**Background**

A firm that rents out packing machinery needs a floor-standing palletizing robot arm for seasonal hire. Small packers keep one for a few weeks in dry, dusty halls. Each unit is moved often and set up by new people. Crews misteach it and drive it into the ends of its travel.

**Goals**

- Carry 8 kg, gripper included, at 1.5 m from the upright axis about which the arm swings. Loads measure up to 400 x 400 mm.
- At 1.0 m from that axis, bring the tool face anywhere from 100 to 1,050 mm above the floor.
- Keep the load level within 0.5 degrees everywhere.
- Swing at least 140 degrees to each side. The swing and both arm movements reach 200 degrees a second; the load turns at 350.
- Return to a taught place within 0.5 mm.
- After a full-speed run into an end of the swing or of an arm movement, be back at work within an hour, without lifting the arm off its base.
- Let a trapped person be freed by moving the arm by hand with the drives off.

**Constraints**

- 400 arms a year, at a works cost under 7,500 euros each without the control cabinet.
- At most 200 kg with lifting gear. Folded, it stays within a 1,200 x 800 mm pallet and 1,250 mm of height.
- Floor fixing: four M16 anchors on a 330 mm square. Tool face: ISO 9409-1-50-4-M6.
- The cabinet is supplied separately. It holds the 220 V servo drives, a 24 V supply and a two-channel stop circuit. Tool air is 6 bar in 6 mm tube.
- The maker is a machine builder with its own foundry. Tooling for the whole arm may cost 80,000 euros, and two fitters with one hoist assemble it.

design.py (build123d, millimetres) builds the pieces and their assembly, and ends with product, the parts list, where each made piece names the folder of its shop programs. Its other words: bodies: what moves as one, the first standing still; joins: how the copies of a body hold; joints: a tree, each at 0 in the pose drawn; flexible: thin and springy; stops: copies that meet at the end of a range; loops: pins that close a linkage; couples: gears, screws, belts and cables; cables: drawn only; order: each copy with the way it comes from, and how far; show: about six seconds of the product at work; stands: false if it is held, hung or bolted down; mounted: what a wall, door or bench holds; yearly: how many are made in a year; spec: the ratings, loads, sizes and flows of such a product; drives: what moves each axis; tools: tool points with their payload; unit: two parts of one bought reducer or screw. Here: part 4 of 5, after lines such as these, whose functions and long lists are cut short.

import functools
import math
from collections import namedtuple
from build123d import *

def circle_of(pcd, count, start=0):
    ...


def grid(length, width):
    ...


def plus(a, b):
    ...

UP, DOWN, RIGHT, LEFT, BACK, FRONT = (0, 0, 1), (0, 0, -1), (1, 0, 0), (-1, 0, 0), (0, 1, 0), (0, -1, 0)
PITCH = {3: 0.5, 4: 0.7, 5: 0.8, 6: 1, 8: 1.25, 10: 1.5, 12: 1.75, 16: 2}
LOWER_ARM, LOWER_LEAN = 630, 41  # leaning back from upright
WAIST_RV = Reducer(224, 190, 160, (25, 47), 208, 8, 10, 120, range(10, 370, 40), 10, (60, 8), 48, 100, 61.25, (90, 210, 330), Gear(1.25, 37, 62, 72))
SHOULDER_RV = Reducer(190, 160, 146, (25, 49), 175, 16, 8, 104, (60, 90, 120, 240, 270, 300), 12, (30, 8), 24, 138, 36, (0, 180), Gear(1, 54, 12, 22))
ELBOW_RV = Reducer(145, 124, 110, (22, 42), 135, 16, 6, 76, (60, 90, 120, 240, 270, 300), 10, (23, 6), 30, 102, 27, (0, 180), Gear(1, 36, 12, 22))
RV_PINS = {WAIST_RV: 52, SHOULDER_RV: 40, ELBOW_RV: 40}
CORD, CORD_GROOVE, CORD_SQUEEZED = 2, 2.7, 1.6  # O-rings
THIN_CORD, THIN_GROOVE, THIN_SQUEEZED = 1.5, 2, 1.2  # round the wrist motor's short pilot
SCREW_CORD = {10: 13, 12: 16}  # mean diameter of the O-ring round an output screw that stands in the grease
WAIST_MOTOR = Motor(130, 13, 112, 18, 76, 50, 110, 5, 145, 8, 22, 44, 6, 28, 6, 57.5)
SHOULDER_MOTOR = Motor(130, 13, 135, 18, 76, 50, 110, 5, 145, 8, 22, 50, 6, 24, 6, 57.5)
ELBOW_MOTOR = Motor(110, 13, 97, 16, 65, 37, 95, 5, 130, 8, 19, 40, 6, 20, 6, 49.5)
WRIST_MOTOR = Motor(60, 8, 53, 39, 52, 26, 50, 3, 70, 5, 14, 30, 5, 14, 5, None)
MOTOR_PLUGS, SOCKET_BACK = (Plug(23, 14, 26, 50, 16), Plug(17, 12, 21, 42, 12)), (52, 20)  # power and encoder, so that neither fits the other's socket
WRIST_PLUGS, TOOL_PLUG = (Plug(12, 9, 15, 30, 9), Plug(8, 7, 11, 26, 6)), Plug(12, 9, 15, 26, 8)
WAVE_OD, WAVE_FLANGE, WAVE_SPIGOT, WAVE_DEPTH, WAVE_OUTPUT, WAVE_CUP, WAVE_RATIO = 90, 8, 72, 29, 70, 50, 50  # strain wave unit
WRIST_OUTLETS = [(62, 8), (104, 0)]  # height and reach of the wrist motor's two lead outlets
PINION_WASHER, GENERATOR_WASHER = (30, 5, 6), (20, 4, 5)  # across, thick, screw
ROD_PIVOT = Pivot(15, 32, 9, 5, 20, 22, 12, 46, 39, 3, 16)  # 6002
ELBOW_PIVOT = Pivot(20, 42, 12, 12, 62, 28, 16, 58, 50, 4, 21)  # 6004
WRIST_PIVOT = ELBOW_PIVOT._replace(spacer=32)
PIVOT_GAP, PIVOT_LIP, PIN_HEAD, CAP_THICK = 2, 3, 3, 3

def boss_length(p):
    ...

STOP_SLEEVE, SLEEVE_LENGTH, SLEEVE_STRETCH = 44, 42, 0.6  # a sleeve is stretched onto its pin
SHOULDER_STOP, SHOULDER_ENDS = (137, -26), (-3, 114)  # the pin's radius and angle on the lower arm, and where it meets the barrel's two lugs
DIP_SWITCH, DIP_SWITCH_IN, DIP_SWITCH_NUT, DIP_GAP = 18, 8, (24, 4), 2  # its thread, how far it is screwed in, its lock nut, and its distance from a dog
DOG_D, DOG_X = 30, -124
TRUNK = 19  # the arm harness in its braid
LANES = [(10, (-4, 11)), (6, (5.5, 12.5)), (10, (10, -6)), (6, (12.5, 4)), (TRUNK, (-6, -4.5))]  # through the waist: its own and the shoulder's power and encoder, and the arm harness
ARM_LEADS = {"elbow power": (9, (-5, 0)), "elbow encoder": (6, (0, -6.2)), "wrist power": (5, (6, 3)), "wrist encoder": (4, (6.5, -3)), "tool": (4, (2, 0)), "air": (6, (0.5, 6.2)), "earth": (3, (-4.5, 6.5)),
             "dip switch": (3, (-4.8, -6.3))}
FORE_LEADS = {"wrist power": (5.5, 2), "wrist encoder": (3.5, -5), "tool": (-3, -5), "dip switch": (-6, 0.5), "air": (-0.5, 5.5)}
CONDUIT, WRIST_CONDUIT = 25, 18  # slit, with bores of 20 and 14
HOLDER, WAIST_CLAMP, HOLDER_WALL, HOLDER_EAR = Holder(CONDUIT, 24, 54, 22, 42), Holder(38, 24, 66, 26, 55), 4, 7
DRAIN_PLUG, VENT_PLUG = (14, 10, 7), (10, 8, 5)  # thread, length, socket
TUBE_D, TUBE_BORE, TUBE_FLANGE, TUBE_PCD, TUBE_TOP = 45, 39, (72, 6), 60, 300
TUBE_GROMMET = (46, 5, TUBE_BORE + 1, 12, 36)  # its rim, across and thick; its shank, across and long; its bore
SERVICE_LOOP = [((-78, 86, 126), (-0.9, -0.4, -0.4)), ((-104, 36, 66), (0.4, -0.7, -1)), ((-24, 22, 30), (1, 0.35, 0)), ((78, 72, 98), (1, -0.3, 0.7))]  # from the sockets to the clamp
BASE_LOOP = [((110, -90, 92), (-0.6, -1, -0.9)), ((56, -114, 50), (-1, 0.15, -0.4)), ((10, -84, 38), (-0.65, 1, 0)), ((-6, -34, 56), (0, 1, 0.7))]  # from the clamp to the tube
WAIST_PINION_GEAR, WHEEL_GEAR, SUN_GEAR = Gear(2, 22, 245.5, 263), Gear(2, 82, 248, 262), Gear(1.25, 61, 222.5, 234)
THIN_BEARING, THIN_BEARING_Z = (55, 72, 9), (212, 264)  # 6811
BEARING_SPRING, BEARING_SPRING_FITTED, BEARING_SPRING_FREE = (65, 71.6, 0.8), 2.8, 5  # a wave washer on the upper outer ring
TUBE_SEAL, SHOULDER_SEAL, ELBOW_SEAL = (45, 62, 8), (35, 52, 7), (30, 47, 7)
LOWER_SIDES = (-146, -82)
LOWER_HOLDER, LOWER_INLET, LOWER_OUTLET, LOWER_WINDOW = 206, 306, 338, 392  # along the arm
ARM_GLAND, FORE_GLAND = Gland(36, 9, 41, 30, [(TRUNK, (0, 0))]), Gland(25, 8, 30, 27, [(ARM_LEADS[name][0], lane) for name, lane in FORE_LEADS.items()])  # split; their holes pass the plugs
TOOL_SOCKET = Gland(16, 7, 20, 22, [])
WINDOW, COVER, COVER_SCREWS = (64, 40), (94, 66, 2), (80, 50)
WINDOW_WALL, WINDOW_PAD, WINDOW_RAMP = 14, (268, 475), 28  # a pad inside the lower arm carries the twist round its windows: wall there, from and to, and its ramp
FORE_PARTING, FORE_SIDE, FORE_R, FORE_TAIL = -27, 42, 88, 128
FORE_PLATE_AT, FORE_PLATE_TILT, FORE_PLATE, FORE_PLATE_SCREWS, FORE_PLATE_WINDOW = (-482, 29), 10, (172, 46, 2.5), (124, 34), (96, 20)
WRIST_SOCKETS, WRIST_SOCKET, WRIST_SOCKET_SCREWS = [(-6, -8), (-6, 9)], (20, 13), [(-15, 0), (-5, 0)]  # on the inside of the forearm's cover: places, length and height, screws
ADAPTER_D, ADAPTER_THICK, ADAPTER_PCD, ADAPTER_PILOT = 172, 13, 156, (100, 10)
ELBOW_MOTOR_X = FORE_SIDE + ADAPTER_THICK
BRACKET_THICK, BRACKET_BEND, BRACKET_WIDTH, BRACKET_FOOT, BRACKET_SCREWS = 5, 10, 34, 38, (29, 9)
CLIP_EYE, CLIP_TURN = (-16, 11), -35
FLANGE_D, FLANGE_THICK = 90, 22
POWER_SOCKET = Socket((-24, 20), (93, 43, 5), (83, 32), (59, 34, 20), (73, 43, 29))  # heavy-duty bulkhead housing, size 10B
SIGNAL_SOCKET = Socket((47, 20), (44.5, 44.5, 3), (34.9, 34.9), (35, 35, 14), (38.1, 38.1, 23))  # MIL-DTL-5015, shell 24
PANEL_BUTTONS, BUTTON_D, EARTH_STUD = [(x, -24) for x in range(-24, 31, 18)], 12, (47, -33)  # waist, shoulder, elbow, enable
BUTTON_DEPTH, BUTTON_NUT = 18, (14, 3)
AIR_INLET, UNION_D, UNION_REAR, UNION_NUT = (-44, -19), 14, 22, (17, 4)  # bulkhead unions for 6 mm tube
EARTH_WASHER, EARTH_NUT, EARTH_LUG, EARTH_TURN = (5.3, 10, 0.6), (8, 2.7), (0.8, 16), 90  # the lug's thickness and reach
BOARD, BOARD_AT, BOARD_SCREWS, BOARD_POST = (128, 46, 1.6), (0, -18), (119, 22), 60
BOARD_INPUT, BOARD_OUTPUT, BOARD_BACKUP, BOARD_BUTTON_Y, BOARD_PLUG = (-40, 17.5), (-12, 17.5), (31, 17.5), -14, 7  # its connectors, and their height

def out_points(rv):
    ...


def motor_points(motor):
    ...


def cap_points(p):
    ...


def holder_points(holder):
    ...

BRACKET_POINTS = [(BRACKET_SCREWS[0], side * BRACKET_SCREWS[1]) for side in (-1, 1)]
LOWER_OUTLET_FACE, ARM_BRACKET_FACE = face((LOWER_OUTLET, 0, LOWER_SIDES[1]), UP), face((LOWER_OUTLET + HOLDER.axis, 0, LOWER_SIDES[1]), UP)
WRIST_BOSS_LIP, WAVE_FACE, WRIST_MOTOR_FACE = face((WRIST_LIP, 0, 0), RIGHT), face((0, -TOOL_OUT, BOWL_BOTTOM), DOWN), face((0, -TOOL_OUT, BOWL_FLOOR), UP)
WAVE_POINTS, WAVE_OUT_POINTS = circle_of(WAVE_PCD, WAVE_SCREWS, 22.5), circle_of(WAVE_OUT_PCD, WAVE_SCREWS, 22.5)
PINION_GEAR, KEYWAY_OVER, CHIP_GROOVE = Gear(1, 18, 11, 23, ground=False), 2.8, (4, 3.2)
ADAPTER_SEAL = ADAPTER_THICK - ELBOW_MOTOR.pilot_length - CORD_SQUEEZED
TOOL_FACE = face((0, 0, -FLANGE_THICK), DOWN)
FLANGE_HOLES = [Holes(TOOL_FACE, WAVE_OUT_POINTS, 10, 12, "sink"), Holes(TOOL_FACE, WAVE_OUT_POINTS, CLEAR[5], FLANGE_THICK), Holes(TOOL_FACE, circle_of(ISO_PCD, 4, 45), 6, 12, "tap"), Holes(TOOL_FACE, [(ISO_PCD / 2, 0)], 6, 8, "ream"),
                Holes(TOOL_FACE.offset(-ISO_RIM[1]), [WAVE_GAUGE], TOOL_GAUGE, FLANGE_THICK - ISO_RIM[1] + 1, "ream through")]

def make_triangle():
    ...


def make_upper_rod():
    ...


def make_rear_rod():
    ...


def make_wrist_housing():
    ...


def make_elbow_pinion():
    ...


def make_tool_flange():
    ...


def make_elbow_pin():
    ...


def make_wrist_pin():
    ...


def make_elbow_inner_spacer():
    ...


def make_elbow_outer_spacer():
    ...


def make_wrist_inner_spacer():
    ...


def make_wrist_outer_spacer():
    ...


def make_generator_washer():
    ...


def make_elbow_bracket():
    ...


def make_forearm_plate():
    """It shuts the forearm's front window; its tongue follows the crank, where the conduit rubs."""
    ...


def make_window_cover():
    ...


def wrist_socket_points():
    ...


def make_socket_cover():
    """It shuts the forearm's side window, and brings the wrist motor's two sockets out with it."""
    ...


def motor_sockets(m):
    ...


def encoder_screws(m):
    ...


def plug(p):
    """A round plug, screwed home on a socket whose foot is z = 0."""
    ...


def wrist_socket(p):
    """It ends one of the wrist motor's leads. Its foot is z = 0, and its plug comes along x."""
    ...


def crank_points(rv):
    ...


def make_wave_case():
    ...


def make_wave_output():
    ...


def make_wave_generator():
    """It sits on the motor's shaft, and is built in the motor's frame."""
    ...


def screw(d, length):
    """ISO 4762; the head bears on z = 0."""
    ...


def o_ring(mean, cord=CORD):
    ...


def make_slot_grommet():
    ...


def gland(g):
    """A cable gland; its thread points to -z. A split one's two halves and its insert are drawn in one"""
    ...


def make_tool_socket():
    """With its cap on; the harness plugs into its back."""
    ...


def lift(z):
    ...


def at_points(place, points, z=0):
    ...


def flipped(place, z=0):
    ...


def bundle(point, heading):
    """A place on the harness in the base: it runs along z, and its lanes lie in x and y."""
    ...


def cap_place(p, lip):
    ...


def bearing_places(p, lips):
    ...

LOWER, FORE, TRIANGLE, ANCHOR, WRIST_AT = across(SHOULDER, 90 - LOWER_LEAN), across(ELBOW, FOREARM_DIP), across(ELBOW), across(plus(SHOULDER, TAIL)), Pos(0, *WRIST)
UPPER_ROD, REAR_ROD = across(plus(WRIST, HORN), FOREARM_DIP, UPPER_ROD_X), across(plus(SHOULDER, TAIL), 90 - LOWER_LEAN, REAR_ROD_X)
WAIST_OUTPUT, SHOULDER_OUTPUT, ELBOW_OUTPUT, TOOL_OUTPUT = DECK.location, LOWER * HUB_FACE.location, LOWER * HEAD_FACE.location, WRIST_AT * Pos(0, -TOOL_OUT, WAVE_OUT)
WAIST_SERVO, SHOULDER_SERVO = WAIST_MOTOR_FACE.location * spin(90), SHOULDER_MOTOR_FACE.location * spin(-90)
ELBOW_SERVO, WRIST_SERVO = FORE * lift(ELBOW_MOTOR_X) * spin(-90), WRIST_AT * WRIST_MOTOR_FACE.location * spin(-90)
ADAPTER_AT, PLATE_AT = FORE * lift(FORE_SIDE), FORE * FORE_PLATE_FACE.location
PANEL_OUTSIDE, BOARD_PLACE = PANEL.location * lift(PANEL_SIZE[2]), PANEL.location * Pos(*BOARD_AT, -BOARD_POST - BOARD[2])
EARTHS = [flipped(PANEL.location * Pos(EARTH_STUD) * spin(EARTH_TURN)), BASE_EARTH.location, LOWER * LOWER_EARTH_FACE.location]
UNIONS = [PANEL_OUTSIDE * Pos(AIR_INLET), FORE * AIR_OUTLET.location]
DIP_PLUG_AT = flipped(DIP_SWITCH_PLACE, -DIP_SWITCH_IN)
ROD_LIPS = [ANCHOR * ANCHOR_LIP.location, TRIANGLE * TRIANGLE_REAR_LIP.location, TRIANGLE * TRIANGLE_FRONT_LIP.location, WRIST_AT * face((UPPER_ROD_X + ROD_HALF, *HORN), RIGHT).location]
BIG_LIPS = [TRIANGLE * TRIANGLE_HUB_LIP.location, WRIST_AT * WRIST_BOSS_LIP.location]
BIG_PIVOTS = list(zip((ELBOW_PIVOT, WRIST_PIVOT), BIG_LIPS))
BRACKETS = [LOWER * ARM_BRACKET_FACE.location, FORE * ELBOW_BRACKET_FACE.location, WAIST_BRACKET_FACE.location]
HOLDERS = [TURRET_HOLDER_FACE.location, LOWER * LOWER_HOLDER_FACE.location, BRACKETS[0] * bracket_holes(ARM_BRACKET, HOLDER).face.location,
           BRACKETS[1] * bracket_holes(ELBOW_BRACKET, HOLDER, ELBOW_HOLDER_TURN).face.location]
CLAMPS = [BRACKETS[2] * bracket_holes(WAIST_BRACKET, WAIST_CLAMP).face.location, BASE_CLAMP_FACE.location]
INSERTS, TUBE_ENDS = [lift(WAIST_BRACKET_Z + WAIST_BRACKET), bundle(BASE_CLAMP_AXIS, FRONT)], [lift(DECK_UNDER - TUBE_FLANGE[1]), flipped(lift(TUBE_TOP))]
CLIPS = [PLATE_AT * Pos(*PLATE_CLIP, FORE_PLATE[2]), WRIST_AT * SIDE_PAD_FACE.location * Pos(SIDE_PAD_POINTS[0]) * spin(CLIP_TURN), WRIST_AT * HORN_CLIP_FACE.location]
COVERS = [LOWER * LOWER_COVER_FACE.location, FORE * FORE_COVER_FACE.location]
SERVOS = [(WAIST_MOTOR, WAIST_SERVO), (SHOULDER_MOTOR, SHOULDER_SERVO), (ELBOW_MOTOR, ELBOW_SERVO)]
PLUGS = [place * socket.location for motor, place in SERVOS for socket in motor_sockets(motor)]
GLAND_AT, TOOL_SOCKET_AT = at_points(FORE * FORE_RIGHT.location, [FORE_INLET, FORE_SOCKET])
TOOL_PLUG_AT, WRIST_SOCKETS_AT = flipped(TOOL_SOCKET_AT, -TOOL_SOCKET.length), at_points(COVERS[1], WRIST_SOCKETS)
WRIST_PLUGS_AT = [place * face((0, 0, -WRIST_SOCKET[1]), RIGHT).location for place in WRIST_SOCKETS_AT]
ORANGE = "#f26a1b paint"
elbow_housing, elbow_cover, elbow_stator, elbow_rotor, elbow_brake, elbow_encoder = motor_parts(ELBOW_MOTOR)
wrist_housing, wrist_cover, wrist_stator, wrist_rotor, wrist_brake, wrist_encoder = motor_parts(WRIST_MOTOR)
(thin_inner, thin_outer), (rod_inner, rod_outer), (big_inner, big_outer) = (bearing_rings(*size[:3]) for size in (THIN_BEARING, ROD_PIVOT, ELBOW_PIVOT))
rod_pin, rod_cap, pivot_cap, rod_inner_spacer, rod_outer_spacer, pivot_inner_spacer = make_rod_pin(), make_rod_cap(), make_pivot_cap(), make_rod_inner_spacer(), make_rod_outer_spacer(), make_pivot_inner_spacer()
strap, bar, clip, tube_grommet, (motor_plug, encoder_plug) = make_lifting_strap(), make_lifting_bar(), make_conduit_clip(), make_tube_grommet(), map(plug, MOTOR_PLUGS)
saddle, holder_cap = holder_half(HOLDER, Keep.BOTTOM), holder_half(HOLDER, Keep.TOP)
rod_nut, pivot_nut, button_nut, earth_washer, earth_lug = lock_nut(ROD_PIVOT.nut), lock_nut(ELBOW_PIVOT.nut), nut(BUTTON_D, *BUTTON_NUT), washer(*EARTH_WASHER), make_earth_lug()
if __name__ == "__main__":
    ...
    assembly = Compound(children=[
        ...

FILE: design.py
        ADAPTER_AT * lift(ADAPTER_SEAL + CORD_SQUEEZED / 2) * o_ring(ELBOW_MOTOR.pilot - CORD),  # Elbow motor O-ring-1
        ELBOW_SERVO * elbow_housing,  # Elbow motor housing-1
        ELBOW_SERVO * elbow_cover,  # Elbow motor cover-1
        ELBOW_SERVO * elbow_stator,  # Elbow motor stator-1
        ELBOW_SERVO * elbow_brake,  # Elbow motor brake-1
        ELBOW_SERVO * elbow_encoder,  # Elbow motor encoder-1
        LOWER * Pos(LOWER_ARM, 0, ELBOW_MOTOR_X) * elbow_rotor,  # Elbow motor rotor-1
        ELBOW_OUTPUT * make_elbow_pinion(),  # Elbow pinion-1
        flipped(ELBOW_OUTPUT, PINION_GEAR.start) * screw(6, 70),  # Elbow pinion screw-1
        BRACKETS[1] * make_elbow_bracket(),  # Elbow bracket-1
        *[spot * screw(5, 12) for place in BRACKETS for spot in at_points(place, BRACKET_POINTS, BRACKET_THICK)],  # Bracket screw
        *[place * saddle for place in HOLDERS],  # Conduit holder
        *[place * holder_cap for place in HOLDERS],  # Holder cap
        *[spot * screw(5, 35) for place in HOLDERS for spot in at_points(place, holder_points(HOLDER), HOLDER.axis + HOLDER_EAR)],  # Holder screw
        COVERS[0] * make_window_cover(),  # Window cover-1
        COVERS[1] * make_socket_cover(),  # Socket cover-1
        WRIST_SOCKETS_AT[0] * wrist_socket(WRIST_PLUGS[0]),  # Wrist power socket-1
        WRIST_SOCKETS_AT[1] * wrist_socket(WRIST_PLUGS[1]),  # Wrist encoder socket-1
        WRIST_PLUGS_AT[0] * plug(WRIST_PLUGS[0]),  # Wrist power plug-1
        WRIST_PLUGS_AT[1] * plug(WRIST_PLUGS[1]),  # Wrist encoder plug-1
        *[place * screw(3, 8) for place in at_points(COVERS[1], wrist_socket_points(), COVER[2])],  # Wrist socket screw
        *[spot * screw(4, 8) for place in COVERS for spot in at_points(place, grid(*COVER_SCREWS), COVER[2])],  # Cover screw
        PLATE_AT * make_forearm_plate(),  # Forearm plate-1
        PLATE_AT * make_slot_grommet(),  # Slot grommet-1
        *[place * screw(4, 8) for place in at_points(PLATE_AT, grid(*FORE_PLATE_SCREWS), FORE_PLATE[2])],  # Plate screw
        GLAND_AT * gland(FORE_GLAND),  # Forearm gland-1
        TOOL_SOCKET_AT * make_tool_socket(),  # Tool socket-1
        TOOL_PLUG_AT * plug(TOOL_PLUG),  # Tool plug-1
        *[place * clip for place in CLIPS],  # Conduit clip
        *[place * lift(2) * screw(5, 10) for place in CLIPS],  # Clip screw
        TRIANGLE * make_triangle(),  # Triangle-1
        REAR_ROD * make_rear_rod(),  # Rear rod-1
        UPPER_ROD * make_upper_rod(),  # Upper rod-1
        *[lip * rod_pin for lip in ROD_LIPS],  # Rod pin
        *[place * rod_inner for place in bearing_places(ROD_PIVOT, ROD_LIPS)],  # Rod bearing inner ring
        *[place * rod_outer for place in bearing_places(ROD_PIVOT, ROD_LIPS)],  # Rod bearing outer ring
        *[lip * lift(z) * rod_inner_spacer for lip in ROD_LIPS for z in (-PIVOT_GAP, PIVOT_LIP + ROD_PIVOT.width)],  # Rod inner spacer
        *[lip * lift(PIVOT_LIP + ROD_PIVOT.width) * rod_outer_spacer for lip in ROD_LIPS],  # Rod outer spacer
        *[lip * lift(boss_length(ROD_PIVOT) - ROD_PIVOT.spigot) * rod_nut for lip in ROD_LIPS],  # Rod nut
        *[cap_place(ROD_PIVOT, lip) * rod_cap for lip in ROD_LIPS],  # Rod cap
        *[place * screw(3, 8) for lip in ROD_LIPS for place in at_points(cap_place(ROD_PIVOT, lip), cap_points(ROD_PIVOT), CAP_THICK)],  # Rod cap screw
        BIG_LIPS[0] * make_elbow_pin(),  # Elbow pin-1
        BIG_LIPS[1] * make_wrist_pin(),  # Wrist pin-1
        *[place * big_inner for p, lip in BIG_PIVOTS for place in bearing_places(p, [lip])],  # Pivot bearing inner ring
        *[place * big_outer for p, lip in BIG_PIVOTS for place in bearing_places(p, [lip])],  # Pivot bearing outer ring
        *[lip * lift(-PIVOT_GAP) * pivot_inner_spacer for lip in BIG_LIPS],  # Pivot inner spacer
        BIG_LIPS[0] * lift(PIVOT_LIP + ELBOW_PIVOT.width) * make_elbow_inner_spacer(),  # Elbow inner spacer-1
        BIG_LIPS[0] * lift(PIVOT_LIP + ELBOW_PIVOT.width) * make_elbow_outer_spacer(),  # Elbow outer spacer-1
        BIG_LIPS[1] * lift(PIVOT_LIP + WRIST_PIVOT.width) * make_wrist_inner_spacer(),  # Wrist inner spacer-1
        BIG_LIPS[1] * lift(PIVOT_LIP + WRIST_PIVOT.width) * make_wrist_outer_spacer(),  # Wrist outer spacer-1
        *[lip * lift(boss_length(p) - p.spigot) * pivot_nut for p, lip in BIG_PIVOTS],  # Pivot nut
        *[cap_place(p, lip) * pivot_cap for p, lip in BIG_PIVOTS],  # Pivot cap
        *[place * screw(4, 10) for p, lip in BIG_PIVOTS for place in at_points(cap_place(p, lip), cap_points(p), CAP_THICK)],  # Pivot cap screw
        WRIST_AT * make_wrist_housing(),  # Wrist housing-1
        WRIST_SERVO * wrist_housing,  # Wrist motor housing-1
        WRIST_SERVO * wrist_cover,  # Wrist motor cover-1

        WRIST_SERVO * wrist_stator,  # Wrist motor stator-1
        WRIST_SERVO * wrist_brake,  # Wrist motor brake-1
        WRIST_SERVO * wrist_encoder,  # Wrist motor encoder-1
        WRIST_SERVO * wrist_rotor,  # Wrist motor rotor-1
        *[place * screw(5, 16) for place in at_points(WRIST_SERVO, motor_points(WRIST_MOTOR), WRIST_MOTOR.flange)],  # Wrist motor screw
        WRIST_SERVO * lift(-THIN_SQUEEZED / 2) * o_ring(WRIST_MOTOR.pilot + THIN_CORD, THIN_CORD),  # Wrist motor O-ring-1
        WRIST_SERVO * make_wave_generator(),  # Wave generator-1
        flipped(WRIST_SERVO, -WRIST_MOTOR.shaft_length - 0.5) * make_generator_washer(),  # Generator washer-1
        flipped(WRIST_SERVO, -WRIST_MOTOR.shaft_length - 0.5 - GENERATOR_WASHER[1]) * screw(5, 16),  # Generator screw-1
        TOOL_OUTPUT * make_wave_case(),  # Wrist reducer case-1
        WRIST_AT * WAVE_FACE.location * lift(-WAVE_DEPTH - CORD_SQUEEZED / 2) * o_ring(WAVE_SPIGOT - CORD),  # Wrist case O-ring-1
        TOOL_OUTPUT * make_wave_output(),  # Wrist reducer output-1
        *[place * screw(4, 12) for place in at_points(flipped(TOOL_OUTPUT, 5.5), WAVE_POINTS)],  # Wrist reducer screw
        TOOL_OUTPUT * make_tool_flange(),  # Tool flange-1
        *[place * screw(5, 16) for place in at_points(TOOL_OUTPUT * TOOL_FACE.location, WAVE_OUT_POINTS, -FLANGE_HOLES[0].depth)],  # Flange screw
    ])


# ---- The product
def copies(name, first, last=None):
    """Copies first to last of a piece; with one number, all up to it."""
    return [f"{name}-{k}" for k in (range(first, last + 1) if last else range(1, first + 1))]


def ones(*names):
    return [f"{name}-1" for name in names]


def made(material, finish, *names):
    return {name: {"folder": name.lower().replace(" ", "_"), "material": material, "finish": finish} for name in names}


def bought(title, material, finish, grams, threads=()):
    return {"bought": title, "material": material, "finish": finish, "grams": grams, **({"threads": list(threads)} if threads else {})}


def thread(d, start, end, male=False, pitch=None):
    return {"male": male, "d": d, "pitch": pitch or PITCH[d], "from": list(start), "to": list(end)}


def cap_screws(finish, **sizes):
    return {name.replace("_", " "): {"bought": f"ISO4762 M{size}", "finish": finish} for name, size in sizes.items()}


def motor_pieces(joint, m, title, kg, finish="black paint"):
    ports = [thread(5, (*p, m.housing), (*p, m.housing - 12)) for p in circle_of(2 * m.tie, 4, 45)] if m.tie else []
    ports += [thread(p.thread, s.origin, s.offset(p.grip).origin, True, 1) for s, p in zip(motor_sockets(m), MOTOR_PLUGS) if m.tie]
    screws = encoder_screws(m)
    cap = [thread(screws.d, screws.face.from_local_coords(p), screws.face.from_local_coords((*p, -screws.depth))) for p in screws.points]
    shaft = [thread(m.end_screw, (0, 0, -m.shaft_length), (0, 0, 3 * m.end_screw - m.shaft_length))]
    parts = [("housing", "aluminium", finish, 0.2, ports), ("cover", "aluminium", "black paint", 0.07, cap), ("stator", "electrical steel", "copper", 0.38, ()),
             ("rotor", "steel", "bright steel", 0.21, shaft), ("brake", "steel", "grey steel", 0.12, ()), ("encoder", "plastic", "green plastic", 0.02, ())]
    return {f"{joint} motor {part}": bought(title, material, look, round(1000 * kg * share), threads) for part, material, look, share, threads in parts}


def reducer_pieces(joint, rv, title, grams, finish="blackened steel"):
    threads = [thread(rv.out_screw, (*p, 0), (*p, 2 * rv.out_screw)) for p in out_points(rv)]
    return {f"{joint} reducer case": bought(title, "alloy steel", finish, grams[0]), f"{joint} reducer carrier": bought(title, "alloy steel", "grey steel", grams[1], threads),
            f"{joint} reducer crankshaft": bought(title, "bearing steel", "bright steel", grams[2]),
            f"{joint} output O-ring": o_ring_piece(rv.cord), f"{joint} case O-ring": o_ring_piece(rv.body - 6)}


def o_ring_piece(mean, cord=CORD):
    return {"bought": f"ORING {mean - cord:g}x{cord}", "material": "rubber NBR", "finish": "black rubber"}


def seal_piece(size):
    """Fluoro rubber, for the motors' 4500 rpm."""
    return bought("rotary shaft seal {} x {} x {}, type A, fkm".format(*size), "rubber FKM", "black rubber", size[1] // 3)


def servo(frame, power, torque, brake):
    return f"AC servo motor {frame} frame, 220 V {power}, {torque} N m at 3000 rpm, 4500 rpm at most, with shaft seal, 24 V brake of {brake} N m and 17-bit absolute encoder with thermal sensor"


def gland_piece(title, g, grams, *threads):
    return bought(title, "PA6", "black plastic", grams, [thread(g.thread, (0, 0, -g.length), (0, 0, 0), True, 1.5), *threads])


def plug_piece(title, p, grams):
    return bought(title, "zinc", "black", grams, [thread(p.thread, (0, 0, 0), (0, 0, p.grip), pitch=1)])


def wrist_socket_piece(title, p, grams):
    nose = thread(p.thread, (0, 0, -WRIST_SOCKET[1]), (p.grip, 0, -WRIST_SOCKET[1]), True, 1)
    return bought(title, "zinc", "black", grams, [nose, *[thread(3, (*point, 0), (*point, -7)) for point in WRIST_SOCKET_SCREWS]])


def motor_body(joint):
    return ones(*[f"{joint} motor {part}" for part in ("housing", "cover", "stator", "brake", "encoder")])


def rod_inside(k):
    return [f"Rod pin-{k}", f"Rod nut-{k}", *copies("Rod bearing inner ring", 2 * k - 1, 2 * k), *copies("Rod inner spacer", 2 * k - 1, 2 * k)]


def rod_outside(k):
    return [f"Rod cap-{k}", f"Rod outer spacer-{k}", *copies("Rod bearing outer ring", 2 * k - 1, 2 * k), *copies("Rod cap screw", 3 * k - 2, 3 * k)]


def holder_copies(k):
    return [f"Conduit holder-{k}", f"Holder cap-{k}", *copies("Holder screw", 2 * k - 1, 2 * k)]


def servo_fittings(k):
    return [*[copy for name in ("Motor screw", "Motor tie screw", "Encoder cap screw") for copy in copies(name, 4 * k - 3, 4 * k)], *plug_copies(k)]


def plug_copies(k):
    return [f"Motor plug-{k}", f"Encoder plug-{k}"]


def spot(place, *point):
    return [round(v, 2) for v in (place * Pos(*point)).position]


def way(place, *direction):
    return [round(v, 4) for v in ((place * Pos(*direction)).position - place.position).normalized()]


def hinge(name, on, moves, place, axis=RIGHT, **more):
    return {"name": name, "type": "hinge", "on": on, "moves": moves, "at": spot(place, 0, 0, 0), "axis": list(axis), **more}


def put(what, direction=None, travel=60):
    return {"put": [what] if isinstance(what, str) else list(what), **({"from": list(direction), "travel": travel} if direction else {})}


def group(name, *steps):
    return {"group": name, "steps": list(steps)}


def servo_steps(joint, k, out):
    """A motor with its own screws, as it is delivered."""
    screws = ["Encoder cap screw", "Motor tie screw"] if k <= len(SERVOS) else ["Encoder cap screw"]
    return [put([*motor_body(joint), f"{joint} motor rotor-1"]), *[put(copies(name, 4 * k - 3, 4 * k), out, 110) for name in screws]]


def reducer_copies(joint, rv):
    return [*ones(f"{joint} reducer case", f"{joint} reducer carrier"), *copies(f"{joint} reducer crankshaft", len(rv.cranks))]


def bearing_copies(kind, k):
    return [f"{kind} bearing {ring} ring-{k}" for ring in ("inner", "outer")]


def first_bearing(kind, k, mouth):
    """A boss gets the bearing at its lip on the bench, and slides onto its pin with it."""
    return put(bearing_copies(kind, 2 * k - 1), mouth, 100)


def closing_steps(kind, k, spacers, mouth):
    """The rest slides on over the pin from the cap's side, and the nut clamps the inner rings."""
    return [put(spacers, mouth, 100), put(bearing_copies(kind, 2 * k), mouth, 50), put(f"{kind} nut-{k}", mouth, 30), put(f"{kind} cap-{k}", mouth, 30), put(copies(f"{kind} cap screw", 3 * k - 2, 3 * k), mouth, 20)]


def rod_closing_steps(k):
    return closing_steps("Rod", k, [f"Rod inner spacer-{2 * k}", f"Rod outer spacer-{k}"], way(ROD_LIPS[k - 1], *UP))


def rod_pin_steps(k):
    """The pin is pressed into its rod on the bench."""
    return [put(f"Rod pin-{k}", way(ROD_LIPS[k - 1], *DOWN), 72), put(f"Rod inner spacer-{2 * k - 1}", way(ROD_LIPS[k - 1], *UP), 50)]


def holder_steps(k):
    out = way(HOLDERS[k - 1], *UP)
    return [put(f"Conduit holder-{k}", out, 30), put(f"Holder cap-{k}", out, 30), put(copies("Holder screw", 2 * k - 1, 2 * k), out, 40)]


def stop_steps(pin_copy, sleeve_copy, out):
    """The sleeve is pushed onto its pin on the bench."""
    name = pin_copy.lower().replace("-", " ")
    return [group(name, put(pin_copy), put(sleeve_copy, out, SLEEVE_LENGTH + 5)), put(f"@{name}", out, 80)]


def clamp_steps(k):
    out = way(CLAMPS[k - 1], *UP)
    return [*[put(f"{name}-{k}", out, 40) for name in ("Harness clamp", "Clamp insert", "Harness clamp cap")], put(copies("Clamp screw", 2 * k - 1, 2 * k), out, 50)]


def earth_copies(k):
    return [f"Earth {part}-{k}" for part in ("lock washer", "lug", "screw")]


def earth_steps(k):
    return [put(name, way(EARTHS[k - 1], *UP), 20) for name in earth_copies(k)]


def on(body, place, point, direction):
    return [body, spot(place, *point), way(place, *direction)]


def free(body, *points):
    return [[body, list(point)] for point in points]


def cable(d, finish, *through):
    return {"d": d, "finish": finish, "through": list(through)}


def plug_end(body, place, p):
    return on(body, place, (0, 0, p.length), DOWN)


def motor_end(body, k):
    return plug_end(body, PLUGS[k], MOTOR_PLUGS[k % 2])


def through_holder(body, k, end, heading=1, offset=(0, 0)):
    return on(body, HOLDERS[k], (end * HOLDER.length / 2, offset[0], HOLDER.axis + offset[1]), (heading, 0, 0))


def socket_back(socket, start):
    return on("base", PANEL_OUTSIDE, (*plus(socket.centre, start), -socket.rear[2]), DOWN)


def lug_end(body, k, direction=LEFT):
    return on(body, EARTHS[k], (EARTH_LUG[1], 0, EARTH_WASHER[2] + 2.5), direction)


def along(body, place, *route):
    """Points of a link, each with the cable's heading there."""
    return [on(body, place, point, heading) for point, heading in route]


def base_loop(loop, lane):
    return [on("base", bundle(point, heading), (*lane, 0), UP) for point, heading in loop]


def through_insert(body, k, end, lane):
    return on(body, INSERTS[k], (*lane, end * (WAIST_CLAMP.length / 2 + 2)), UP)


def up_the_waist(k, start, *route):
    """Round the service loop if it starts at a socket; through the base's clamp, round the free loop, up the tube and through the turret's clamp."""
    d, lane = LANES[k]
    return cable(d, "black rubber", *([start, *base_loop(SERVICE_LOOP, lane)] if start else []), *[through_insert("base", 1, end, lane) for end in (-1, 1)], *base_loop(BASE_LOOP, lane),
                 on("base", TUBE_ENDS[0], (*lane, -3 * TUBE_GROMMET[1]), UP), through_insert("turret", 0, 1, lane), *route)


def into_harness(name, *start, finish="black rubber"):
    """From the connector plate round the service loop to the base's clamp, where the arm harness's braid begins."""
    d, offset = ARM_LEADS[name]
    lane = plus(LANES[-1][1], offset)
    return cable(d, finish, *start, *base_loop(SERVICE_LOOP, lane), through_insert("base", 1, -1, lane))


def out_of_harness(name, *route, finish="black rubber"):
    """From the end of the conduit, over the elbow motor."""
    d, offset = ARM_LEADS[name]
    return cable(d, finish, through_holder("forearm", 3, -1, -1, offset), *route)


def through_gland(name):
    """Each lead has a hole of its own in the forearm's gland."""
    return [on("forearm", GLAND_AT, (*FORE_LEADS[name], z), DOWN) for z in (FORE_GLAND.height, -FORE_GLAND.length)]


def into_forearm(name, *route, finish="black rubber"):
    """Through the forearm's gland, and on over the elbow's housing."""
    x, y = FORE_LEADS[name]
    return out_of_harness(name, *through_gland(name), on("forearm", FORE, (0, 106 + y, -10 - x), (-1, 0, -0.2)), *route, finish=finish)


def to_board(socket, start, connector):
    """From the back of a socket to a connector of the brake board."""
    return [socket_back(socket, start), on("base", BOARD_PLACE, (*connector, BOARD[2] + BOARD_PLUG), DOWN)]


def to_wrist_conduit(k, side):
    """From one of the wrist's sockets, out through the forearm plate."""
    length, height = WRIST_SOCKET
    return [on("forearm", WRIST_SOCKETS_AT[k], (-length, 0, -height), LEFT), *along("forearm", PLATE_AT, ((60, side, -24), (-1, 0, 0.2)), ((12, side, 1), (-1, 0, 0.6))),
            on("forearm", CLIPS[0], (0, CLIP_EYE[0] + side, CLIP_EYE[1]), LEFT)]


def wrist_lead(k, side, *route):
    """From the conduit's end, round the back of the wrist motor, to one of its outlets."""
    height, reach = WRIST_OUTLETS[k]
    return [on("wrist", CLIPS[2], (6, CLIP_EYE[0] + side, CLIP_EYE[1]), RIGHT), *free("wrist", *route), on("wrist", WRIST_SERVO, (0, WRIST_MOTOR.frame / 2 + reach, height), FRONT)]


GEAR_RATIO = WHEEL_GEAR.teeth / WAIST_PINION_GEAR.teeth
WAIST_RATIO, SHOULDER_RATIO, ELBOW_RATIO = (1 + RV_PINS[rv] * rv.crank_gear.teeth / sun.teeth for rv, sun in ((WAIST_RV, SUN_GEAR), (SHOULDER_RV, PINION_GEAR), (ELBOW_RV, PINION_GEAR)))
CRANKS = [("waist", "base", WAIST_RV, WAIST_OUTPUT, UP, (1, "case")), ("shoulder", "lower arm", SHOULDER_RV, SHOULDER_OUTPUT, RIGHT, (-1, "carrier")), ("elbow", "lower arm", ELBOW_RV, ELBOW_OUTPUT, LEFT, (1, "case"))]
WAVE = "strain wave reducer, unit 20, 50 to 1, 25 N m, with crossed roller output bearing"
CLIP_AXIS, ARM_INLET = (0, *CLIP_EYE), on("lower arm", LOWER, (LOWER_INLET + 4, 0, LOWER_SIDES[0]), (1, 0, 0.8))

product = {
    "name": "Four-axis palletizing robot, 8 kg, 1.5 m",
    "yearly": 400,
    "pieces": {
        **made("cast iron", ORANGE, "Base", "Turret"),
        **made("ductile iron", ORANGE, "Anchor bracket"),
        # The aluminium castings are solution treated, quenched and aged to T6 before they are machined
        **made("aluminium A356", ORANGE, "Lower arm", "Forearm", "Wrist housing", "Triangle", "Upper rod", "Rear rod"),
        **made("aluminium 6061-T6", ORANGE, "Elbow adapter", "Rod cap", "Pivot cap"),
        **made("case-hardening steel 16MnCr5", "bright steel", "Waist pinion", "Centre gear", "Centre wheel", "Shoulder pinion", "Elbow pinion"),
        **made("alloy steel 42CrMo4", ORANGE, "Rod pin"),
        **made("alloy steel 42CrMo4", "blackened steel", "Elbow pin", "Wrist pin"),
        **made("structural steel S355", "blackened steel", "Waist stop pin", "Stop pin", "Elbow stop pin", "Shoulder clamp ring", "Elbow clamp ring"),
        **made("steel C45", "blackened steel", "Rod inner spacer", "Rod outer spacer", "Pivot inner spacer", "Elbow inner spacer", "Elbow outer spacer", "Wrist inner spacer", "Wrist outer spacer",
               "Pinion washer", "Generator washer", "Cable tube", "Lifting bar"),
        **made("steel C45", "nickel", "Tool flange"),
        **made("mild steel S235", "blackened steel", "Lifting strap"),
        **made("structural steel S355", "black paint", "Waist bracket", "Arm bracket", "Elbow bracket"),
        **made("steel DC01", "black paint", "Forearm plate"),
        **made("steel DC01", ORANGE, "Window cover", "Socket cover"),
        **made("steel DC01", "zinc steel", "Connector plate"),
        **made("FR4", "green", "Brake board"),
        **motor_pieces("Waist", WAIST_MOTOR, servo(130, "1.5 kW", 4.8, 12), 6.5),
        **motor_pieces("Shoulder", SHOULDER_MOTOR, servo(130, "2 kW", 6.4, 12), 8),
        **motor_pieces("Elbow", ELBOW_MOTOR, servo(110, "1 kW", 3.2, 8), 4.6),
        **motor_pieces("Wrist", WRIST_MOTOR, servo(60, "200 W", 0.64, 1.3), 1.3, "aluminium"),
        **reducer_pieces("Waist", WAIST_RV, "cycloidal reducer, hollow, size 50C, 32.54 to 1, 490 N m", (6100, 7950, 185)),
        **reducer_pieces("Shoulder", SHOULDER_RV, "cycloidal reducer, size 40E, 121 to 1, 412 N m", (4100, 4750, 225), ORANGE),
        **reducer_pieces("Elbow", ELBOW_RV, "cycloidal reducer, size 20E, 81 to 1, 167 N m", (2100, 2350, 125)),
        "Wrist reducer case": bought(WAVE, "alloy steel", "blackened steel", 520),
        "Wrist reducer output": bought(WAVE, "bearing steel", "bright steel", 380, [thread(5, (*p, 0), (*p, 7)) for p in WAVE_OUT_POINTS]),
        "Wave generator": bought(WAVE, "bearing steel", "bright steel", 110),
        **{f"Centre bearing {ring} ring": bought("ball bearing 6811, open, C3, 55 x 72 x 9, 8.8 kN", "bearing steel", "ground steel", grams) for ring, grams in (("inner", 30), ("outer", 55))},
        "Bearing wave washer": {**bought(f"wave spring washer for bearing 6811, 71.6 x 65 x 0.8, {BEARING_SPRING_FREE} high when free, 80 N", "spring steel", "blackened steel", 4.5), "flexible": True},
        **{f"{kind} bearing {ring} ring": {"bought": f"BEARING {size}"} for kind, size in (("Rod", 6002), ("Pivot", 6004)) for ring in ("inner", "outer")},
        "Tube seal": seal_piece(TUBE_SEAL), "Shoulder seal": seal_piece(SHOULDER_SEAL), "Elbow seal": seal_piece(ELBOW_SEAL),
        "Motor O-ring": o_ring_piece(WAIST_MOTOR.pilot - CORD), "Elbow motor O-ring": o_ring_piece(ELBOW_MOTOR.pilot - CORD), "Adapter O-ring": o_ring_piece(ADAPTER_PILOT[0] + CORD),
        "Tube O-ring": o_ring_piece(TUBE_D + CORD), "Shoulder screw O-ring": o_ring_piece(SCREW_CORD[SHOULDER_RV.out_screw]), "Elbow screw O-ring": o_ring_piece(SCREW_CORD[ELBOW_RV.out_screw]),
        "Wrist case O-ring": o_ring_piece(WAVE_SPIGOT - CORD), "Wrist motor O-ring": o_ring_piece(WRIST_MOTOR.pilot + THIN_CORD, THIN_CORD),
        **cap_screws("zinc steel", Bar_screw="12x150", Strap_screw="8x30", Panel_screw="5x10", Earth_screw="5x8", Socket_screw="3x6", Post_screw="3x8", Board_screw="3x8", Motor_screw="8x25", Motor_tie_screw="5x10",
                     Bracket_screw="5x12", Holder_screw="5x35", Cover_screw="4x8", Plate_screw="4x8", Clip_screw="5x10", Power_socket_screw="4x8", Wrist_socket_screw="3x8", Encoder_cap_screw="3x5", Clamp_screw="5x40", Keeper_screw="8x16"),
        **cap_screws("blackened steel", Tube_screw="5x12", Waist_output_screw="10x35", Waist_case_screw="10x40", Waist_pinion_screw="6x20", Shoulder_output_screw="12x45", Shoulder_pinion_screw="6x80", Anchor_screw="10x60",
                     Elbow_case_screw="6x35", Elbow_output_screw="10x40", Elbow_pinion_screw="6x70", Adapter_screw="6x20", Wrist_motor_screw="5x16", Generator_screw="5x16", Wrist_reducer_screw="4x12", Flange_screw="5x16",
                     Waist_stop_screw="8x30", Stop_pin_screw="6x16"),
        **cap_screws(ORANGE, Shoulder_case_screw="8x40", Rod_cap_screw="3x8", Pivot_cap_screw="4x10"),
        "Anchor dowel": {"bought": "ISO2338 8x20"},
        **{name: bought(f"diamond locating pin {d} x 20, hardened, shank p6, head g6", "bearing steel", "ground steel", grams)
           for name, d, grams in (("Waist dowel", 8, 6.5), ("Shoulder dowel", 8, 6.5), ("Anchor diamond pin", 8, 6.5), ("Elbow dowel", 6, 3.7))},
        # The pivots' spacers bear on aluminium: M12 is tightened to 10 N m and M16 to 20, over the nut's own drag
        "Rod nut": {"bought": "ISO7040 M12"}, "Pivot nut": {"bought": "ISO7040 M16"}, "Earth nut": {"bought": "ISO4035 M5"},
        "Earth lock washer": bought("serrated lock washer for an M5 earth stud, DIN 6798 A", "zinc steel", "zinc steel", 0.3),
        "Earth lug": bought("crimped earth lug, M5 eye, 2.5 mm2", "copper", "tin", 1.5),
        "Grease nipple": bought("cone grease nipple, M10x1, hexagon 11", "zinc steel", "zinc steel", 6, [thread(10, (0, 0, -5.5), (0, 0, 0), True, 1)]),
        "Vent plug": bought("taper screw plug DIN906 M10x1, steel, hexagon socket 5", "mild steel S235", "zinc steel", 3.9, [thread(VENT_PLUG[0], (0, 0, -VENT_PLUG[1]), (0, 0, 0), True, 1)]),
        "Drain plug": bought("taper screw plug DIN906 M14x1.5, steel, hexagon socket 7", "mild steel S235", "zinc steel", 9.5, [thread(DRAIN_PLUG[0], (0, 0, -DRAIN_PLUG[1]), (0, 0, 0), True, 1.5)]),
        "Stop sleeve": bought("polyurethane buffer sleeve 44 x 26 x 42, 90 Shore A", "TPU", "#f26a1b plastic", 50),
        "Elbow stop sleeve": bought("polyurethane buffer sleeve 44 x 20 x 42, 90 Shore A", "TPU", "#f26a1b plastic", 61),
        "Dip switch": bought("two-channel inductive safety switch M18 x 1, 24 V 0.1 A, opens on any metal within 5 mm, with M12 socket", "brass", "nickel", 90,
                             [thread(DIP_SWITCH, (0, 0, -DIP_SWITCH_IN), (0, 0, -DOG_X - FORE_SIDE - 10), True, 1), thread(TOOL_PLUG.thread, (0, 0, -DIP_SWITCH_IN - TOOL_PLUG.grip), (0, 0, -DIP_SWITCH_IN), True, 1)]),
        "Dip switch nut": bought("hex lock nut M18x1, 24 across flats, 4 high", "brass", "nickel", 8, [thread(DIP_SWITCH, (0, 0, 0), (0, 0, DIP_SWITCH_NUT[1]), pitch=1)]),
        "Dip switch plug": plug_piece("keyed signal plug M12, A-coded, 4 poles, 30 V 2 A", TOOL_PLUG, 16),
        "Keeper washer": bought("large or penny washer ISO7093 M8, 24 x 2, zinc steel", "zinc steel", "zinc steel", 6.2),
        "Motor plug": plug_piece("keyed servo power plug M23, 6 poles, 630 V 30 A", MOTOR_PLUGS[0], 95),
        "Encoder plug": plug_piece("keyed encoder plug M17, 8 poles, 60 V 3.6 A", MOTOR_PLUGS[1], 45),
        "Wrist power plug": plug_piece("keyed power plug M12, M-coded, 6 poles, 630 V 8 A", WRIST_PLUGS[0], 20),
        "Wrist encoder plug": plug_piece("keyed signal plug M8, 8 poles, 30 V 1.5 A", WRIST_PLUGS[1], 9),
        "Tool plug": plug_piece("keyed signal plug M12, A-coded, 8 poles, 30 V 2 A", TOOL_PLUG, 16),
        "Wrist power socket": wrist_socket_piece("keyed power socket M12 on a foot, M-coded, 6 poles, 630 V 8 A", WRIST_PLUGS[0], 30),
        "Wrist encoder socket": wrist_socket_piece("keyed signal socket M8 on a foot, 8 poles, 30 V 1.5 A", WRIST_PLUGS[1], 18),
        "Power socket": bought("keyed heavy-duty socket, size 10B, three modules of 3 poles for 40 A and 4 for 10 A, 830 V, with earth", "aluminium", "grey", 230),
        "Signal socket": bought("keyed circular flange socket MS3102 24-28, 24 poles, 200 V 13 A", "aluminium", "grey", 60),
        "Air union": bought("push-in bulkhead union for 6 mm tube, M14 x 1, 10 bar", "brass", "nickel", 22, [thread(UNION_D, (0, 0, -14), (0, 0, 0), True, 1)]),
        "Union nut": bought("hex lock nut M14x1, 17 across flats, 4 high", "brass", "nickel", 3, [thread(UNION_D, (0, 0, 0), (0, 0, UNION_NUT[1]), pitch=1)]),
        "Brake button": bought("stainless brake release button, flush, M12 barrel, momentary, 36 V 2 A", "stainless steel", "stainless steel", 6, [thread(BUTTON_D, (0, 0, -12), (0, 0, 0), True, 0.75)]),  # its button is drawn in one with it
        "Button nut": bought("hex lock nut M12x0.75, 14 across flats, 3 high", "brass", "nickel", 1.1, [thread(BUTTON_D, (0, 0, 0), (0, 0, BUTTON_NUT[1]), pitch=0.75)]),
        "Board post": bought("hexagon standoff M3 x 60, 5.5 across flats, brass", "brass", "brass", 12, [thread(3, (0, 0, 0), (0, 0, 8)), thread(3, (0, 0, BOARD_POST), (0, 0, BOARD_POST - 8))]),
        "Arm gland": gland_piece("split cable gland M36 x 1.5, insert for a 19 mm harness, nylon, IP54", ARM_GLAND, 42),
        "Forearm gland": gland_piece("split cable gland M25 x 1.5, insert for leads of 6, 5, 4, 4 and 3 mm, nylon, IP54", FORE_GLAND, 22),
        "Tool socket": gland_piece("keyed feed-through panel socket M16, 8 poles, 30 V 2 A, with cap", TOOL_SOCKET, 12, thread(TOOL_PLUG.thread, (0, 0, -TOOL_SOCKET.length - TOOL_PLUG.grip), (0, 0, -TOOL_SOCKET.length), True, 1)),
        "Tube grommet": bought("slit polyurethane grommet for a 39 mm bore, rounded mouth, 95 Shore A", "TPU", "black", 6.5),
        "Slot grommet": {**bought("slit oblong rubber grommet for a 56 x 16 slot, 2.5 mm panel", "rubber", "black rubber", 2), "flexible": True},
        "Inlet grommet": {**bought(f"slit oblong rubber grommet for a 64 x 40 window, {WINDOW_WALL} mm wall", "rubber", "black rubber", 6), "flexible": True},
        "Conduit holder": bought("saddle of a split clamp block for 25 mm conduit, nylon", "PA6", "black plastic", 24),
        "Holder cap": bought("cap of a split clamp block for 25 mm conduit, nylon", "PA6", "black plastic", 11),
        "Harness clamp": bought("saddle of a split clamp block for a 38 mm insert, nylon", "PA6", "black plastic", 30),
        "Harness clamp cap": bought("cap of a split clamp block for a 38 mm insert, nylon", "PA6", "black plastic", 16),
        "Clamp insert": bought("slit strain relief insert for a 38 mm clamp, five cables", "rubber NBR", "black rubber", 19),
        "Conduit clip": bought("one-screw clip for 18 mm conduit, 12 wide", "zinc steel", "black", 9),
    },
    "bodies": {
        "base": ["Base-1"],
        "turret": [*ones("Turret", "Waist reducer case", "Waist case O-ring", "Tube seal", "Grease nipple", "Shoulder reducer case", "Shoulder case O-ring", "Shoulder seal", "Anchor bracket", "Vent plug", "Bearing wave washer"),
                   *ones("Waist stop pin", "Stop sleeve", "Waist bracket", "Harness clamp", "Harness clamp cap", "Clamp insert"), *copies("Waist stop screw", 4), *copies("Bracket screw", 5, 6), *copies("Clamp screw", 2),
                   "Centre bearing outer ring-2", *copies("Waist case screw", 8), *copies("Motor O-ring", 2), *copies("Shoulder case screw", 16), *copies("Anchor screw", 4), *ones("Anchor dowel", "Anchor diamond pin"),
                   *motor_body("Waist"), *motor_body("Shoulder"), *servo_fittings(1), *servo_fittings(2), *holder_copies(1), *rod_outside(1)],
        "lower arm": [*ones("Lower arm", "Shoulder reducer carrier", "Shoulder output O-ring", "Shoulder dowel", "Elbow reducer carrier", "Elbow output O-ring", "Elbow dowel", "Arm gland", "Arm bracket", "Window cover", "Elbow pin", "Pivot nut"),
                      *ones("Stop pin", "Stop pin screw", "Shoulder clamp ring", "Elbow clamp ring", "Inlet grommet"), "Stop sleeve-2",
                      *copies("Grease nipple", 2, 3), *copies("Shoulder output screw", 6), *copies("Elbow output screw", 6), *copies("Bracket screw", 2), *copies("Cover screw", 4), *holder_copies(2), *holder_copies(3),
                      *copies("Pivot bearing inner ring", 2), *ones("Pivot inner spacer", "Elbow inner spacer"), *copies("Shoulder screw O-ring", 6), *copies("Elbow screw O-ring", 6), *earth_copies(3)],
        "forearm": [*ones("Forearm", "Elbow reducer case", "Elbow case O-ring", "Elbow adapter", "Adapter O-ring", "Elbow seal", "Elbow motor O-ring", "Elbow bracket", "Forearm plate", "Conduit clip", "Clip screw", "Wrist pin", "Wrist inner spacer"),
                    *ones("Socket cover", "Wrist power socket", "Wrist encoder socket", "Wrist power plug", "Wrist encoder plug", "Tool plug"), *copies("Wrist socket screw", 4),
                    *[copy for name in ("Elbow stop pin", "Elbow stop sleeve", "Keeper washer", "Keeper screw") for copy in copies(name, 2)], *ones("Dip switch", "Dip switch nut", "Dip switch plug"),
                    "Vent plug-2", "Pivot nut-2", "Pivot inner spacer-2", "Air union-2", *copies("Elbow case screw", 16), *copies("Adapter screw", 6), *copies("Bracket screw", 3, 4),
                    *copies("Cover screw", 5, 8), *copies("Plate screw", 4), *ones("Forearm gland", "Tool socket", "Slot grommet"), *copies("Pivot bearing inner ring", 3, 4), *motor_body("Elbow"), *servo_fittings(3), *holder_copies(4)],
        "wrist": [*ones("Wrist housing", "Wrist reducer case", "Wrist outer spacer", "Wrist case O-ring", "Wrist motor O-ring"), "Pivot cap-2", *copies("Pivot cap screw", 4, 6), *copies("Pivot bearing outer ring", 3, 4), *copies("Wrist motor screw", 4),
                  *copies("Wrist reducer screw", 8), *copies("Conduit clip", 2, 3), *copies("Clip screw", 2, 3), *motor_body("Wrist"), *copies("Encoder cap screw", 13, 16), *rod_outside(4)],
        "flange": [*ones("Tool flange", "Wrist reducer output"), *copies("Flange screw", 8)],
        "triangle": [*ones("Triangle", "Pivot cap", "Elbow outer spacer"), *copies("Pivot cap screw", 3), *copies("Pivot bearing outer ring", 2), *rod_outside(2), *rod_outside(3)],
        "rear rod": ["Rear rod-1", *rod_inside(1), *rod_inside(2)],
        "upper rod": ["Upper rod-1", *rod_inside(3), *rod_inside(4)],
        "centre gear": ["Centre gear-1", "Centre wheel-1", *copies("Centre bearing inner ring", 2)],
        "waist rotor": ones("Waist motor rotor", "Waist pinion", "Pinion washer", "Waist pinion screw"),
        "shoulder rotor": ones("Shoulder motor rotor", "Shoulder pinion", "Shoulder pinion screw"),
        "elbow rotor": ones("Elbow motor rotor", "Elbow pinion", "Elbow pinion screw"),
        "wrist rotor": ones("Wrist motor rotor", "Wave generator", "Generator washer", "Generator screw"),
        **{f"{joint} crank {k}": [f"{joint.title()} reducer crankshaft-{k}"] for joint, _, rv, *_ in CRANKS for k in range(1, len(rv.cranks) + 1)},
    },
    # Dowels (m6), the centre gear's journals (k5) and seals are drawn at the size of their seats; the interference is in their own tolerance
    # Every bearing's outer ring slides in its H7 seat
    "joins": [[a, b, "press"] for a, b in (
        ("Rod pin-1", "Rear rod-1"), ("Rod pin-2", "Rear rod-1"), ("Rod pin-3", "Upper rod-1"), ("Rod pin-4", "Upper rod-1"), ("Elbow pin-1", "Lower arm-1"), ("Wrist pin-1", "Forearm-1"),
        ("Waist dowel-1", "Base-1"), ("Shoulder dowel-1", "Lower arm-1"), ("Elbow dowel-1", "Lower arm-1"), ("Anchor dowel-1", "Turret-1"), ("Anchor diamond pin-1", "Turret-1"), ("Tube grommet-1", "Cable tube-1"), ("Tube grommet-2", "Cable tube-1"),
        ("Stop sleeve-1", "Waist stop pin-1"), ("Stop sleeve-2", "Stop pin-1"), ("Elbow stop sleeve-1", "Elbow stop pin-1"), ("Elbow stop sleeve-2", "Elbow stop pin-2"),
        ("Tube seal-1", "Turret-1"), ("Shoulder seal-1", "Turret-1"), ("Elbow seal-1", "Elbow adapter-1"),
        ("Centre wheel-1", "Centre gear-1"), ("Centre bearing inner ring-1", "Centre gear-1"), ("Centre bearing inner ring-2", "Centre gear-1"))] + [[f"Harness clamp cap-{k}", f"Clamp insert-{k}", "clamp"] for k in (1, 2)],
    # The forearm dips 18.5 + shoulder - elbow degrees below level, so each of the two axes has its whole range only as the other moves too.
    # The controller keeps the dip between -19 and 87, and a safety monitor must stop an arm that nears either end too fast; an arm that isn't mastered only jogs.
    # The dip switch backs both up at -21 and 89, short of the wrist housing (-26), the upper rod's dead centre (-31) and the wrist motor (94)
    "joints": [
        hinge("waist", "base", "turret", WAIST_OUTPUT * lift(36), UP, range=[-160, 160]),
        hinge("shoulder", "turret", "lower arm", SHOULDER_OUTPUT * lift(36), range=[0, LOWER_LEAN + 70], after={"elbow": 40}),
        hinge("elbow", "lower arm", "forearm", ELBOW_OUTPUT * lift(32), LEFT, range=[0, 134], after={"shoulder": 68}),
        hinge("wrist pivot", "forearm", "wrist", BIG_LIPS[1] * lift(31)),
        hinge("tool", "wrist", "flange", TOOL_OUTPUT * lift(6), UP, range=[-360, 360]),
        hinge("triangle", "lower arm", "triangle", BIG_LIPS[0] * lift(21)),
        hinge("rear rod", "turret", "rear rod", ROD_LIPS[0] * lift(16)),
        hinge("upper rod", "triangle", "upper rod", ROD_LIPS[2] * lift(16)),
        hinge("centre gear", "turret", "centre gear", lift(THIN_BEARING_Z[1]), UP),
        hinge("waist rotor", "turret", "waist rotor", WAIST_SERVO, UP),
        hinge("shoulder rotor", "turret", "shoulder rotor", SHOULDER_SERVO),
        hinge("elbow rotor", "forearm", "elbow rotor", ELBOW_SERVO, LEFT),
        hinge("wrist rotor", "wrist", "wrist rotor", WRIST_SERVO, UP),
        *[hinge(f"{joint} crank {k}", body, f"{joint} crank {k}", place * Pos(*point, 36), axis) for joint, body, rv, place, axis, _ in CRANKS for k, point in enumerate(crank_points(rv), 1)],
    ],
    "stops": [*[{"joint": "waist", "at": end, "between": ["Stop sleeve-1", "Base-1"]} for end in (-162, 162)],
              *[{"joint": "shoulder", "at": end, "between": ["Stop sleeve-2", "Turret-1"]} for end in SHOULDER_ENDS]],
    "loops": [{"between": ["rear rod", "triangle"], "at": spot(ROD_LIPS[1], 0, 0, 16), "axis": list(RIGHT)}, {"between": ["upper rod", "wrist"], "at": spot(ROD_LIPS[3], 0, 0, 16), "axis": list(RIGHT)}],
    "couples": [
        *[{"follows": f"{joint} crank {k}", "drive": joint, "ratio": sense * RV_PINS[rv], "between": [f"{joint.title()} reducer crankshaft-{k}", f"{joint.title()} reducer {output}-1"], "unit": True}
          for joint, _, rv, _, _, (sense, output) in CRANKS for k in range(1, len(rv.cranks) + 1)],
        {"follows": "centre gear", "drive": "waist crank 1", "ratio": -WAIST_RATIO / RV_PINS[WAIST_RV], "between": ["Centre gear-1", "Waist reducer crankshaft-1"]},
        {"follows": "waist rotor", "drive": "centre gear", "ratio": -GEAR_RATIO, "between": ["Waist pinion-1", "Centre wheel-1"]},
        {"follows": "shoulder rotor", "drive": "shoulder crank 1", "ratio": -SHOULDER_RATIO / RV_PINS[SHOULDER_RV], "between": ["Shoulder pinion-1", "Shoulder reducer crankshaft-1"]},
        {"follows": "elbow rotor", "drive": "elbow crank 1", "ratio": -ELBOW_RATIO / RV_PINS[ELBOW_RV], "between": ["Elbow pinion-1", "Elbow reducer crankshaft-1"]},
        {"follows": "wrist rotor", "drive": "tool", "ratio": -WAVE_RATIO, "between": ["Wave generator-1", "Wrist reducer output-1"], "unit": True},
    ],

    "drives": [
        {"joint": "waist", "by": ones("Waist motor stator", "Waist motor rotor"), "rated": 460, "peak": 1200, "speed": 220, "brake": True},
        {"joint": "shoulder", "by": ones("Shoulder motor stator", "Shoulder motor rotor"), "rated": 412, "peak": 1029, "speed": 222, "brake": True},
        {"joint": "elbow", "by": ones("Elbow motor stator", "Elbow motor rotor"), "rated": 167, "peak": 412, "speed": 270, "brake": True},
        {"joint": "tool", "by": ones("Wrist motor stator", "Wrist motor rotor"), "rated": 22, "peak": 56, "speed": 410, "brake": True},
    ],
    "tools": [{"on": "Tool flange-1", "at": spot(TOOL_OUTPUT, 0, 0, -FLANGE_THICK), "payload_kg": 8}],
    # Rails, all from the cabinet, which holds their breakers. At a stop the drives slow the arm; then the two safety relays drop the brake rail and, once the brakes' springs hold, the drives' contactors:
    #   motor power, 220 V three-phase from four drives: waist 7.5 A, shoulder 10 A, elbow 5 A, wrist 1.6 A, three times that at peak; the power socket's nine 40 A poles, and three of 10 A for the wrist -> each motor's power plug, with earth
    #   brakes, 24 V 2.4 A through a contact of each safety relay in series, dead after a stop: power socket -> brake board, with a fuse and a switch for each drive's output -> the brake pair in each power cable;
    #     a check line tells the cabinet of a shorted switch or lead before it starts
    #   brake release, 24 V 1 A from the cabinet's key switch, which a battery feeds when the supply is dead, only with the drives off: power socket -> enable button -> the waist's, shoulder's or elbow's button -> that brake alone
    #   encoders, 5 V 0.6 A and one serial pair each, which also reports the motor's temperature: signal socket, screens on its shell -> each motor's encoder plug; the board's two 3.6 V cells keep their turn counts
    #   dip switch, 24 V 0.1 A and two outputs, one to each safety relay: signal socket -> arm harness -> its plug in the forearm; the cabinet's key lets the arm jog back off a dog
    #   tool signals, 24 V 1 A: signal socket -> arm harness -> tool plug -> the tool socket on the forearm
    #   earth: power socket -> a screw of its own on the connector plate, the base and the lower arm; turret, forearm and wrist through their motors' frames
    #   air for the tool, 6 bar: the connector plate's union -> 6 mm tube in the arm harness -> the union in the forearm
    # The elbow's, the wrist's and the dip switch's leads, the tool signals, an earth and the air tube travel as the arm harness, in conduit where it is outside the links.
    # The harness is made up and tested on the connector plate, and goes in from the base, plug after plug; holders, glands, grommets and conduits close round it.
    # Its cables are torsion grade, 360 degrees a metre. They twist over 0.6 m between the base's clamp and the turret's, at most 290 degrees a metre, and none of that reaches the sockets.
    # The service loop between sockets and clamp lies still, and lets the plate come out for the cells and the fuses.
    "cables": [
        up_the_waist(0, socket_back(POWER_SOCKET, (0, 2)), *along("turret", Pos(), ((-28, 16, 434), (-1, 0.2, 0.45)), ((-152, 88, 368), (0.6, 0.9, -1))), motor_end("turret", 0)),
        up_the_waist(1, socket_back(SIGNAL_SOCKET, (4, -4)), *along("turret", Pos(), ((-80, 40, 420), (-1, 0.25, -0.25)), ((-130, 92, 388), (0.6, 1, -0.5))), motor_end("turret", 1)),
        up_the_waist(2, socket_back(POWER_SOCKET, (15, 8)), *along("turret", Pos(), ((84, -22, 468), (1, -0.9, 1))), motor_end("turret", 2)),
        up_the_waist(3, socket_back(SIGNAL_SOCKET, (9, 4)), *along("turret", Pos(), ((88, 8, 464), (1, -0.3, 0.4))), motor_end("turret", 3)),
        up_the_waist(4, None, *along("turret", Pos(), ((-60, 8, 473), (-1, 0.2, 0.35)), ((-134, 7, 462), (-1, -0.25, -0.75)), ((-164, -25, 398), (0.15, -0.5, -1))), through_holder("turret", 0, 1, -1)),
        *[into_harness(name, socket_back(socket, start)) for name, socket, start in (("elbow power", POWER_SOCKET, (-15, 8)), ("wrist power", POWER_SOCKET, (-7, 12)), ("elbow encoder", SIGNAL_SOCKET, (-2, 10)),
                                                                                     ("wrist encoder", SIGNAL_SOCKET, (-3, 3)), ("tool", SIGNAL_SOCKET, (-10, 3)), ("dip switch", SIGNAL_SOCKET, (-10, -4)))],
        into_harness("earth", socket_back(POWER_SOCKET, (-26, 4)), finish="green plastic"),
        into_harness("air", on("base", UNIONS[0], (0, 0, -UNION_REAR), DOWN), *along("base", Pos(), ((26, 142, 74), (-1, -0.4, 0.7)), ((-12, 122, 96), (-0.9, -0.5, 0.3))), finish="blue plastic"),
        cable(CONDUIT, "black plastic", through_holder("turret", 0, 1, -1), through_holder("turret", 0, -1, -1), *free("turret", (-128, -224, 352), (-172, -262, 406), (-182, -272, 475)), *free("lower arm", (-183, -236, 550), (-182, -135, 578)),
              through_holder("lower arm", 1, -1), through_holder("lower arm", 1, 1)),
        cable(TRUNK, "black rubber", through_holder("lower arm", 1, 1), ARM_INLET, on("lower arm", LOWER * LOWER_OUTLET_FACE.location, (0, 0, -ARM_GLAND.length), UP), through_holder("lower arm", 2, -1)),
        cable(CONDUIT, "grey plastic", through_holder("lower arm", 2, -1), through_holder("lower arm", 2, 1), on("lower arm", Pos(), (37, 53, 740), (1, 0.1, 0.35)), on("forearm", Pos(), (211, 298, 932), (0.4, -0.15, 1)),
              through_holder("forearm", 3, 1, -1), through_holder("forearm", 3, -1, -1)),
        out_of_harness("elbow power", *along("forearm", FORE, ((82, 94, 144), (1, 0, -0.5)), ((138, 20, 108), (-0.5, -1, -0.4))), motor_end("forearm", 4)),
        out_of_harness("elbow encoder", *along("forearm", FORE, ((74, 90, 164), (1, 0.3, -0.6)), ((114, 6, 136), (-1, -0.9, -0.45))), motor_end("forearm", 5)),
        into_forearm("wrist power", plug_end("forearm", WRIST_PLUGS_AT[0], WRIST_PLUGS[0])),
        into_forearm("wrist encoder", plug_end("forearm", WRIST_PLUGS_AT[1], WRIST_PLUGS[1])),
        into_forearm("tool", on("forearm", FORE, (-120, 66, -14), (-1, -0.4, 0)), plug_end("forearm", TOOL_PLUG_AT, TOOL_PLUG)),
        out_of_harness("dip switch", *through_gland("dip switch"), *along("forearm", FORE, ((12, 96, -2), (-1, -0.1, 0.2)), ((0, 94, 12), (0, -0.1, 1)), ((14, 90, 30), (1, -0.15, 0.15)), ((50, 80, 10), (1, -0.3, -0.2))),
                       plug_end("forearm", DIP_PLUG_AT, TOOL_PLUG)),
        into_forearm("air", *along("forearm", FORE, ((-300, 70, -15), (-1, -0.2, 0)), ((-458, 36, 8), (-1, -0.25, -0.1))), on("forearm", UNIONS[1], (0, 0, -UNION_REAR), UP), finish="blue plastic"),
        cable(ARM_LEADS["wrist power"][0], "black rubber", *to_wrist_conduit(0, 2.5)),
        cable(ARM_LEADS["wrist encoder"][0], "black rubber", *to_wrist_conduit(1, -2.5)),
        cable(WRIST_CONDUIT, "light grey plastic", on("forearm", CLIPS[0], CLIP_AXIS, LEFT), *free("forearm", (84, -386, 786)), *free("wrist", (84, -402, 700)), on("wrist", CLIPS[1], CLIP_AXIS, LEFT),
              *free("wrist", (62, -526, 676), (16, -566, 700)), on("wrist", CLIPS[2], CLIP_AXIS, RIGHT), on("wrist", CLIPS[2], (6, *CLIP_EYE), RIGHT)),
        cable(ARM_LEADS["wrist power"][0], "black rubber", *wrist_lead(0, -3, (-22, -556, 770), (-40, -526, 766), (-38, -484, 738), (-20, -462, 732), (14, -459, 764), (48, -466, 778), (66, -488, 758))),
        cable(ARM_LEADS["wrist encoder"][0], "black rubber", *wrist_lead(1, 3, (-20, -554, 764), (-38, -526, 756), (-37, -484, 730), (-20, -462, 725), (10, -462, 750), (34, -472, 752), (44, -488, 724), (64, -504, 722), (71, -504, 754), (56, -499, 780))),
        cable(7, "grey plastic", *to_board(POWER_SOCKET, (-15, -11), BOARD_INPUT)),
        cable(7, "grey plastic", *to_board(POWER_SOCKET, (8, -11), BOARD_OUTPUT)),
        cable(2.5, "red plastic", *to_board(SIGNAL_SOCKET, (-6, -11), BOARD_BACKUP)),
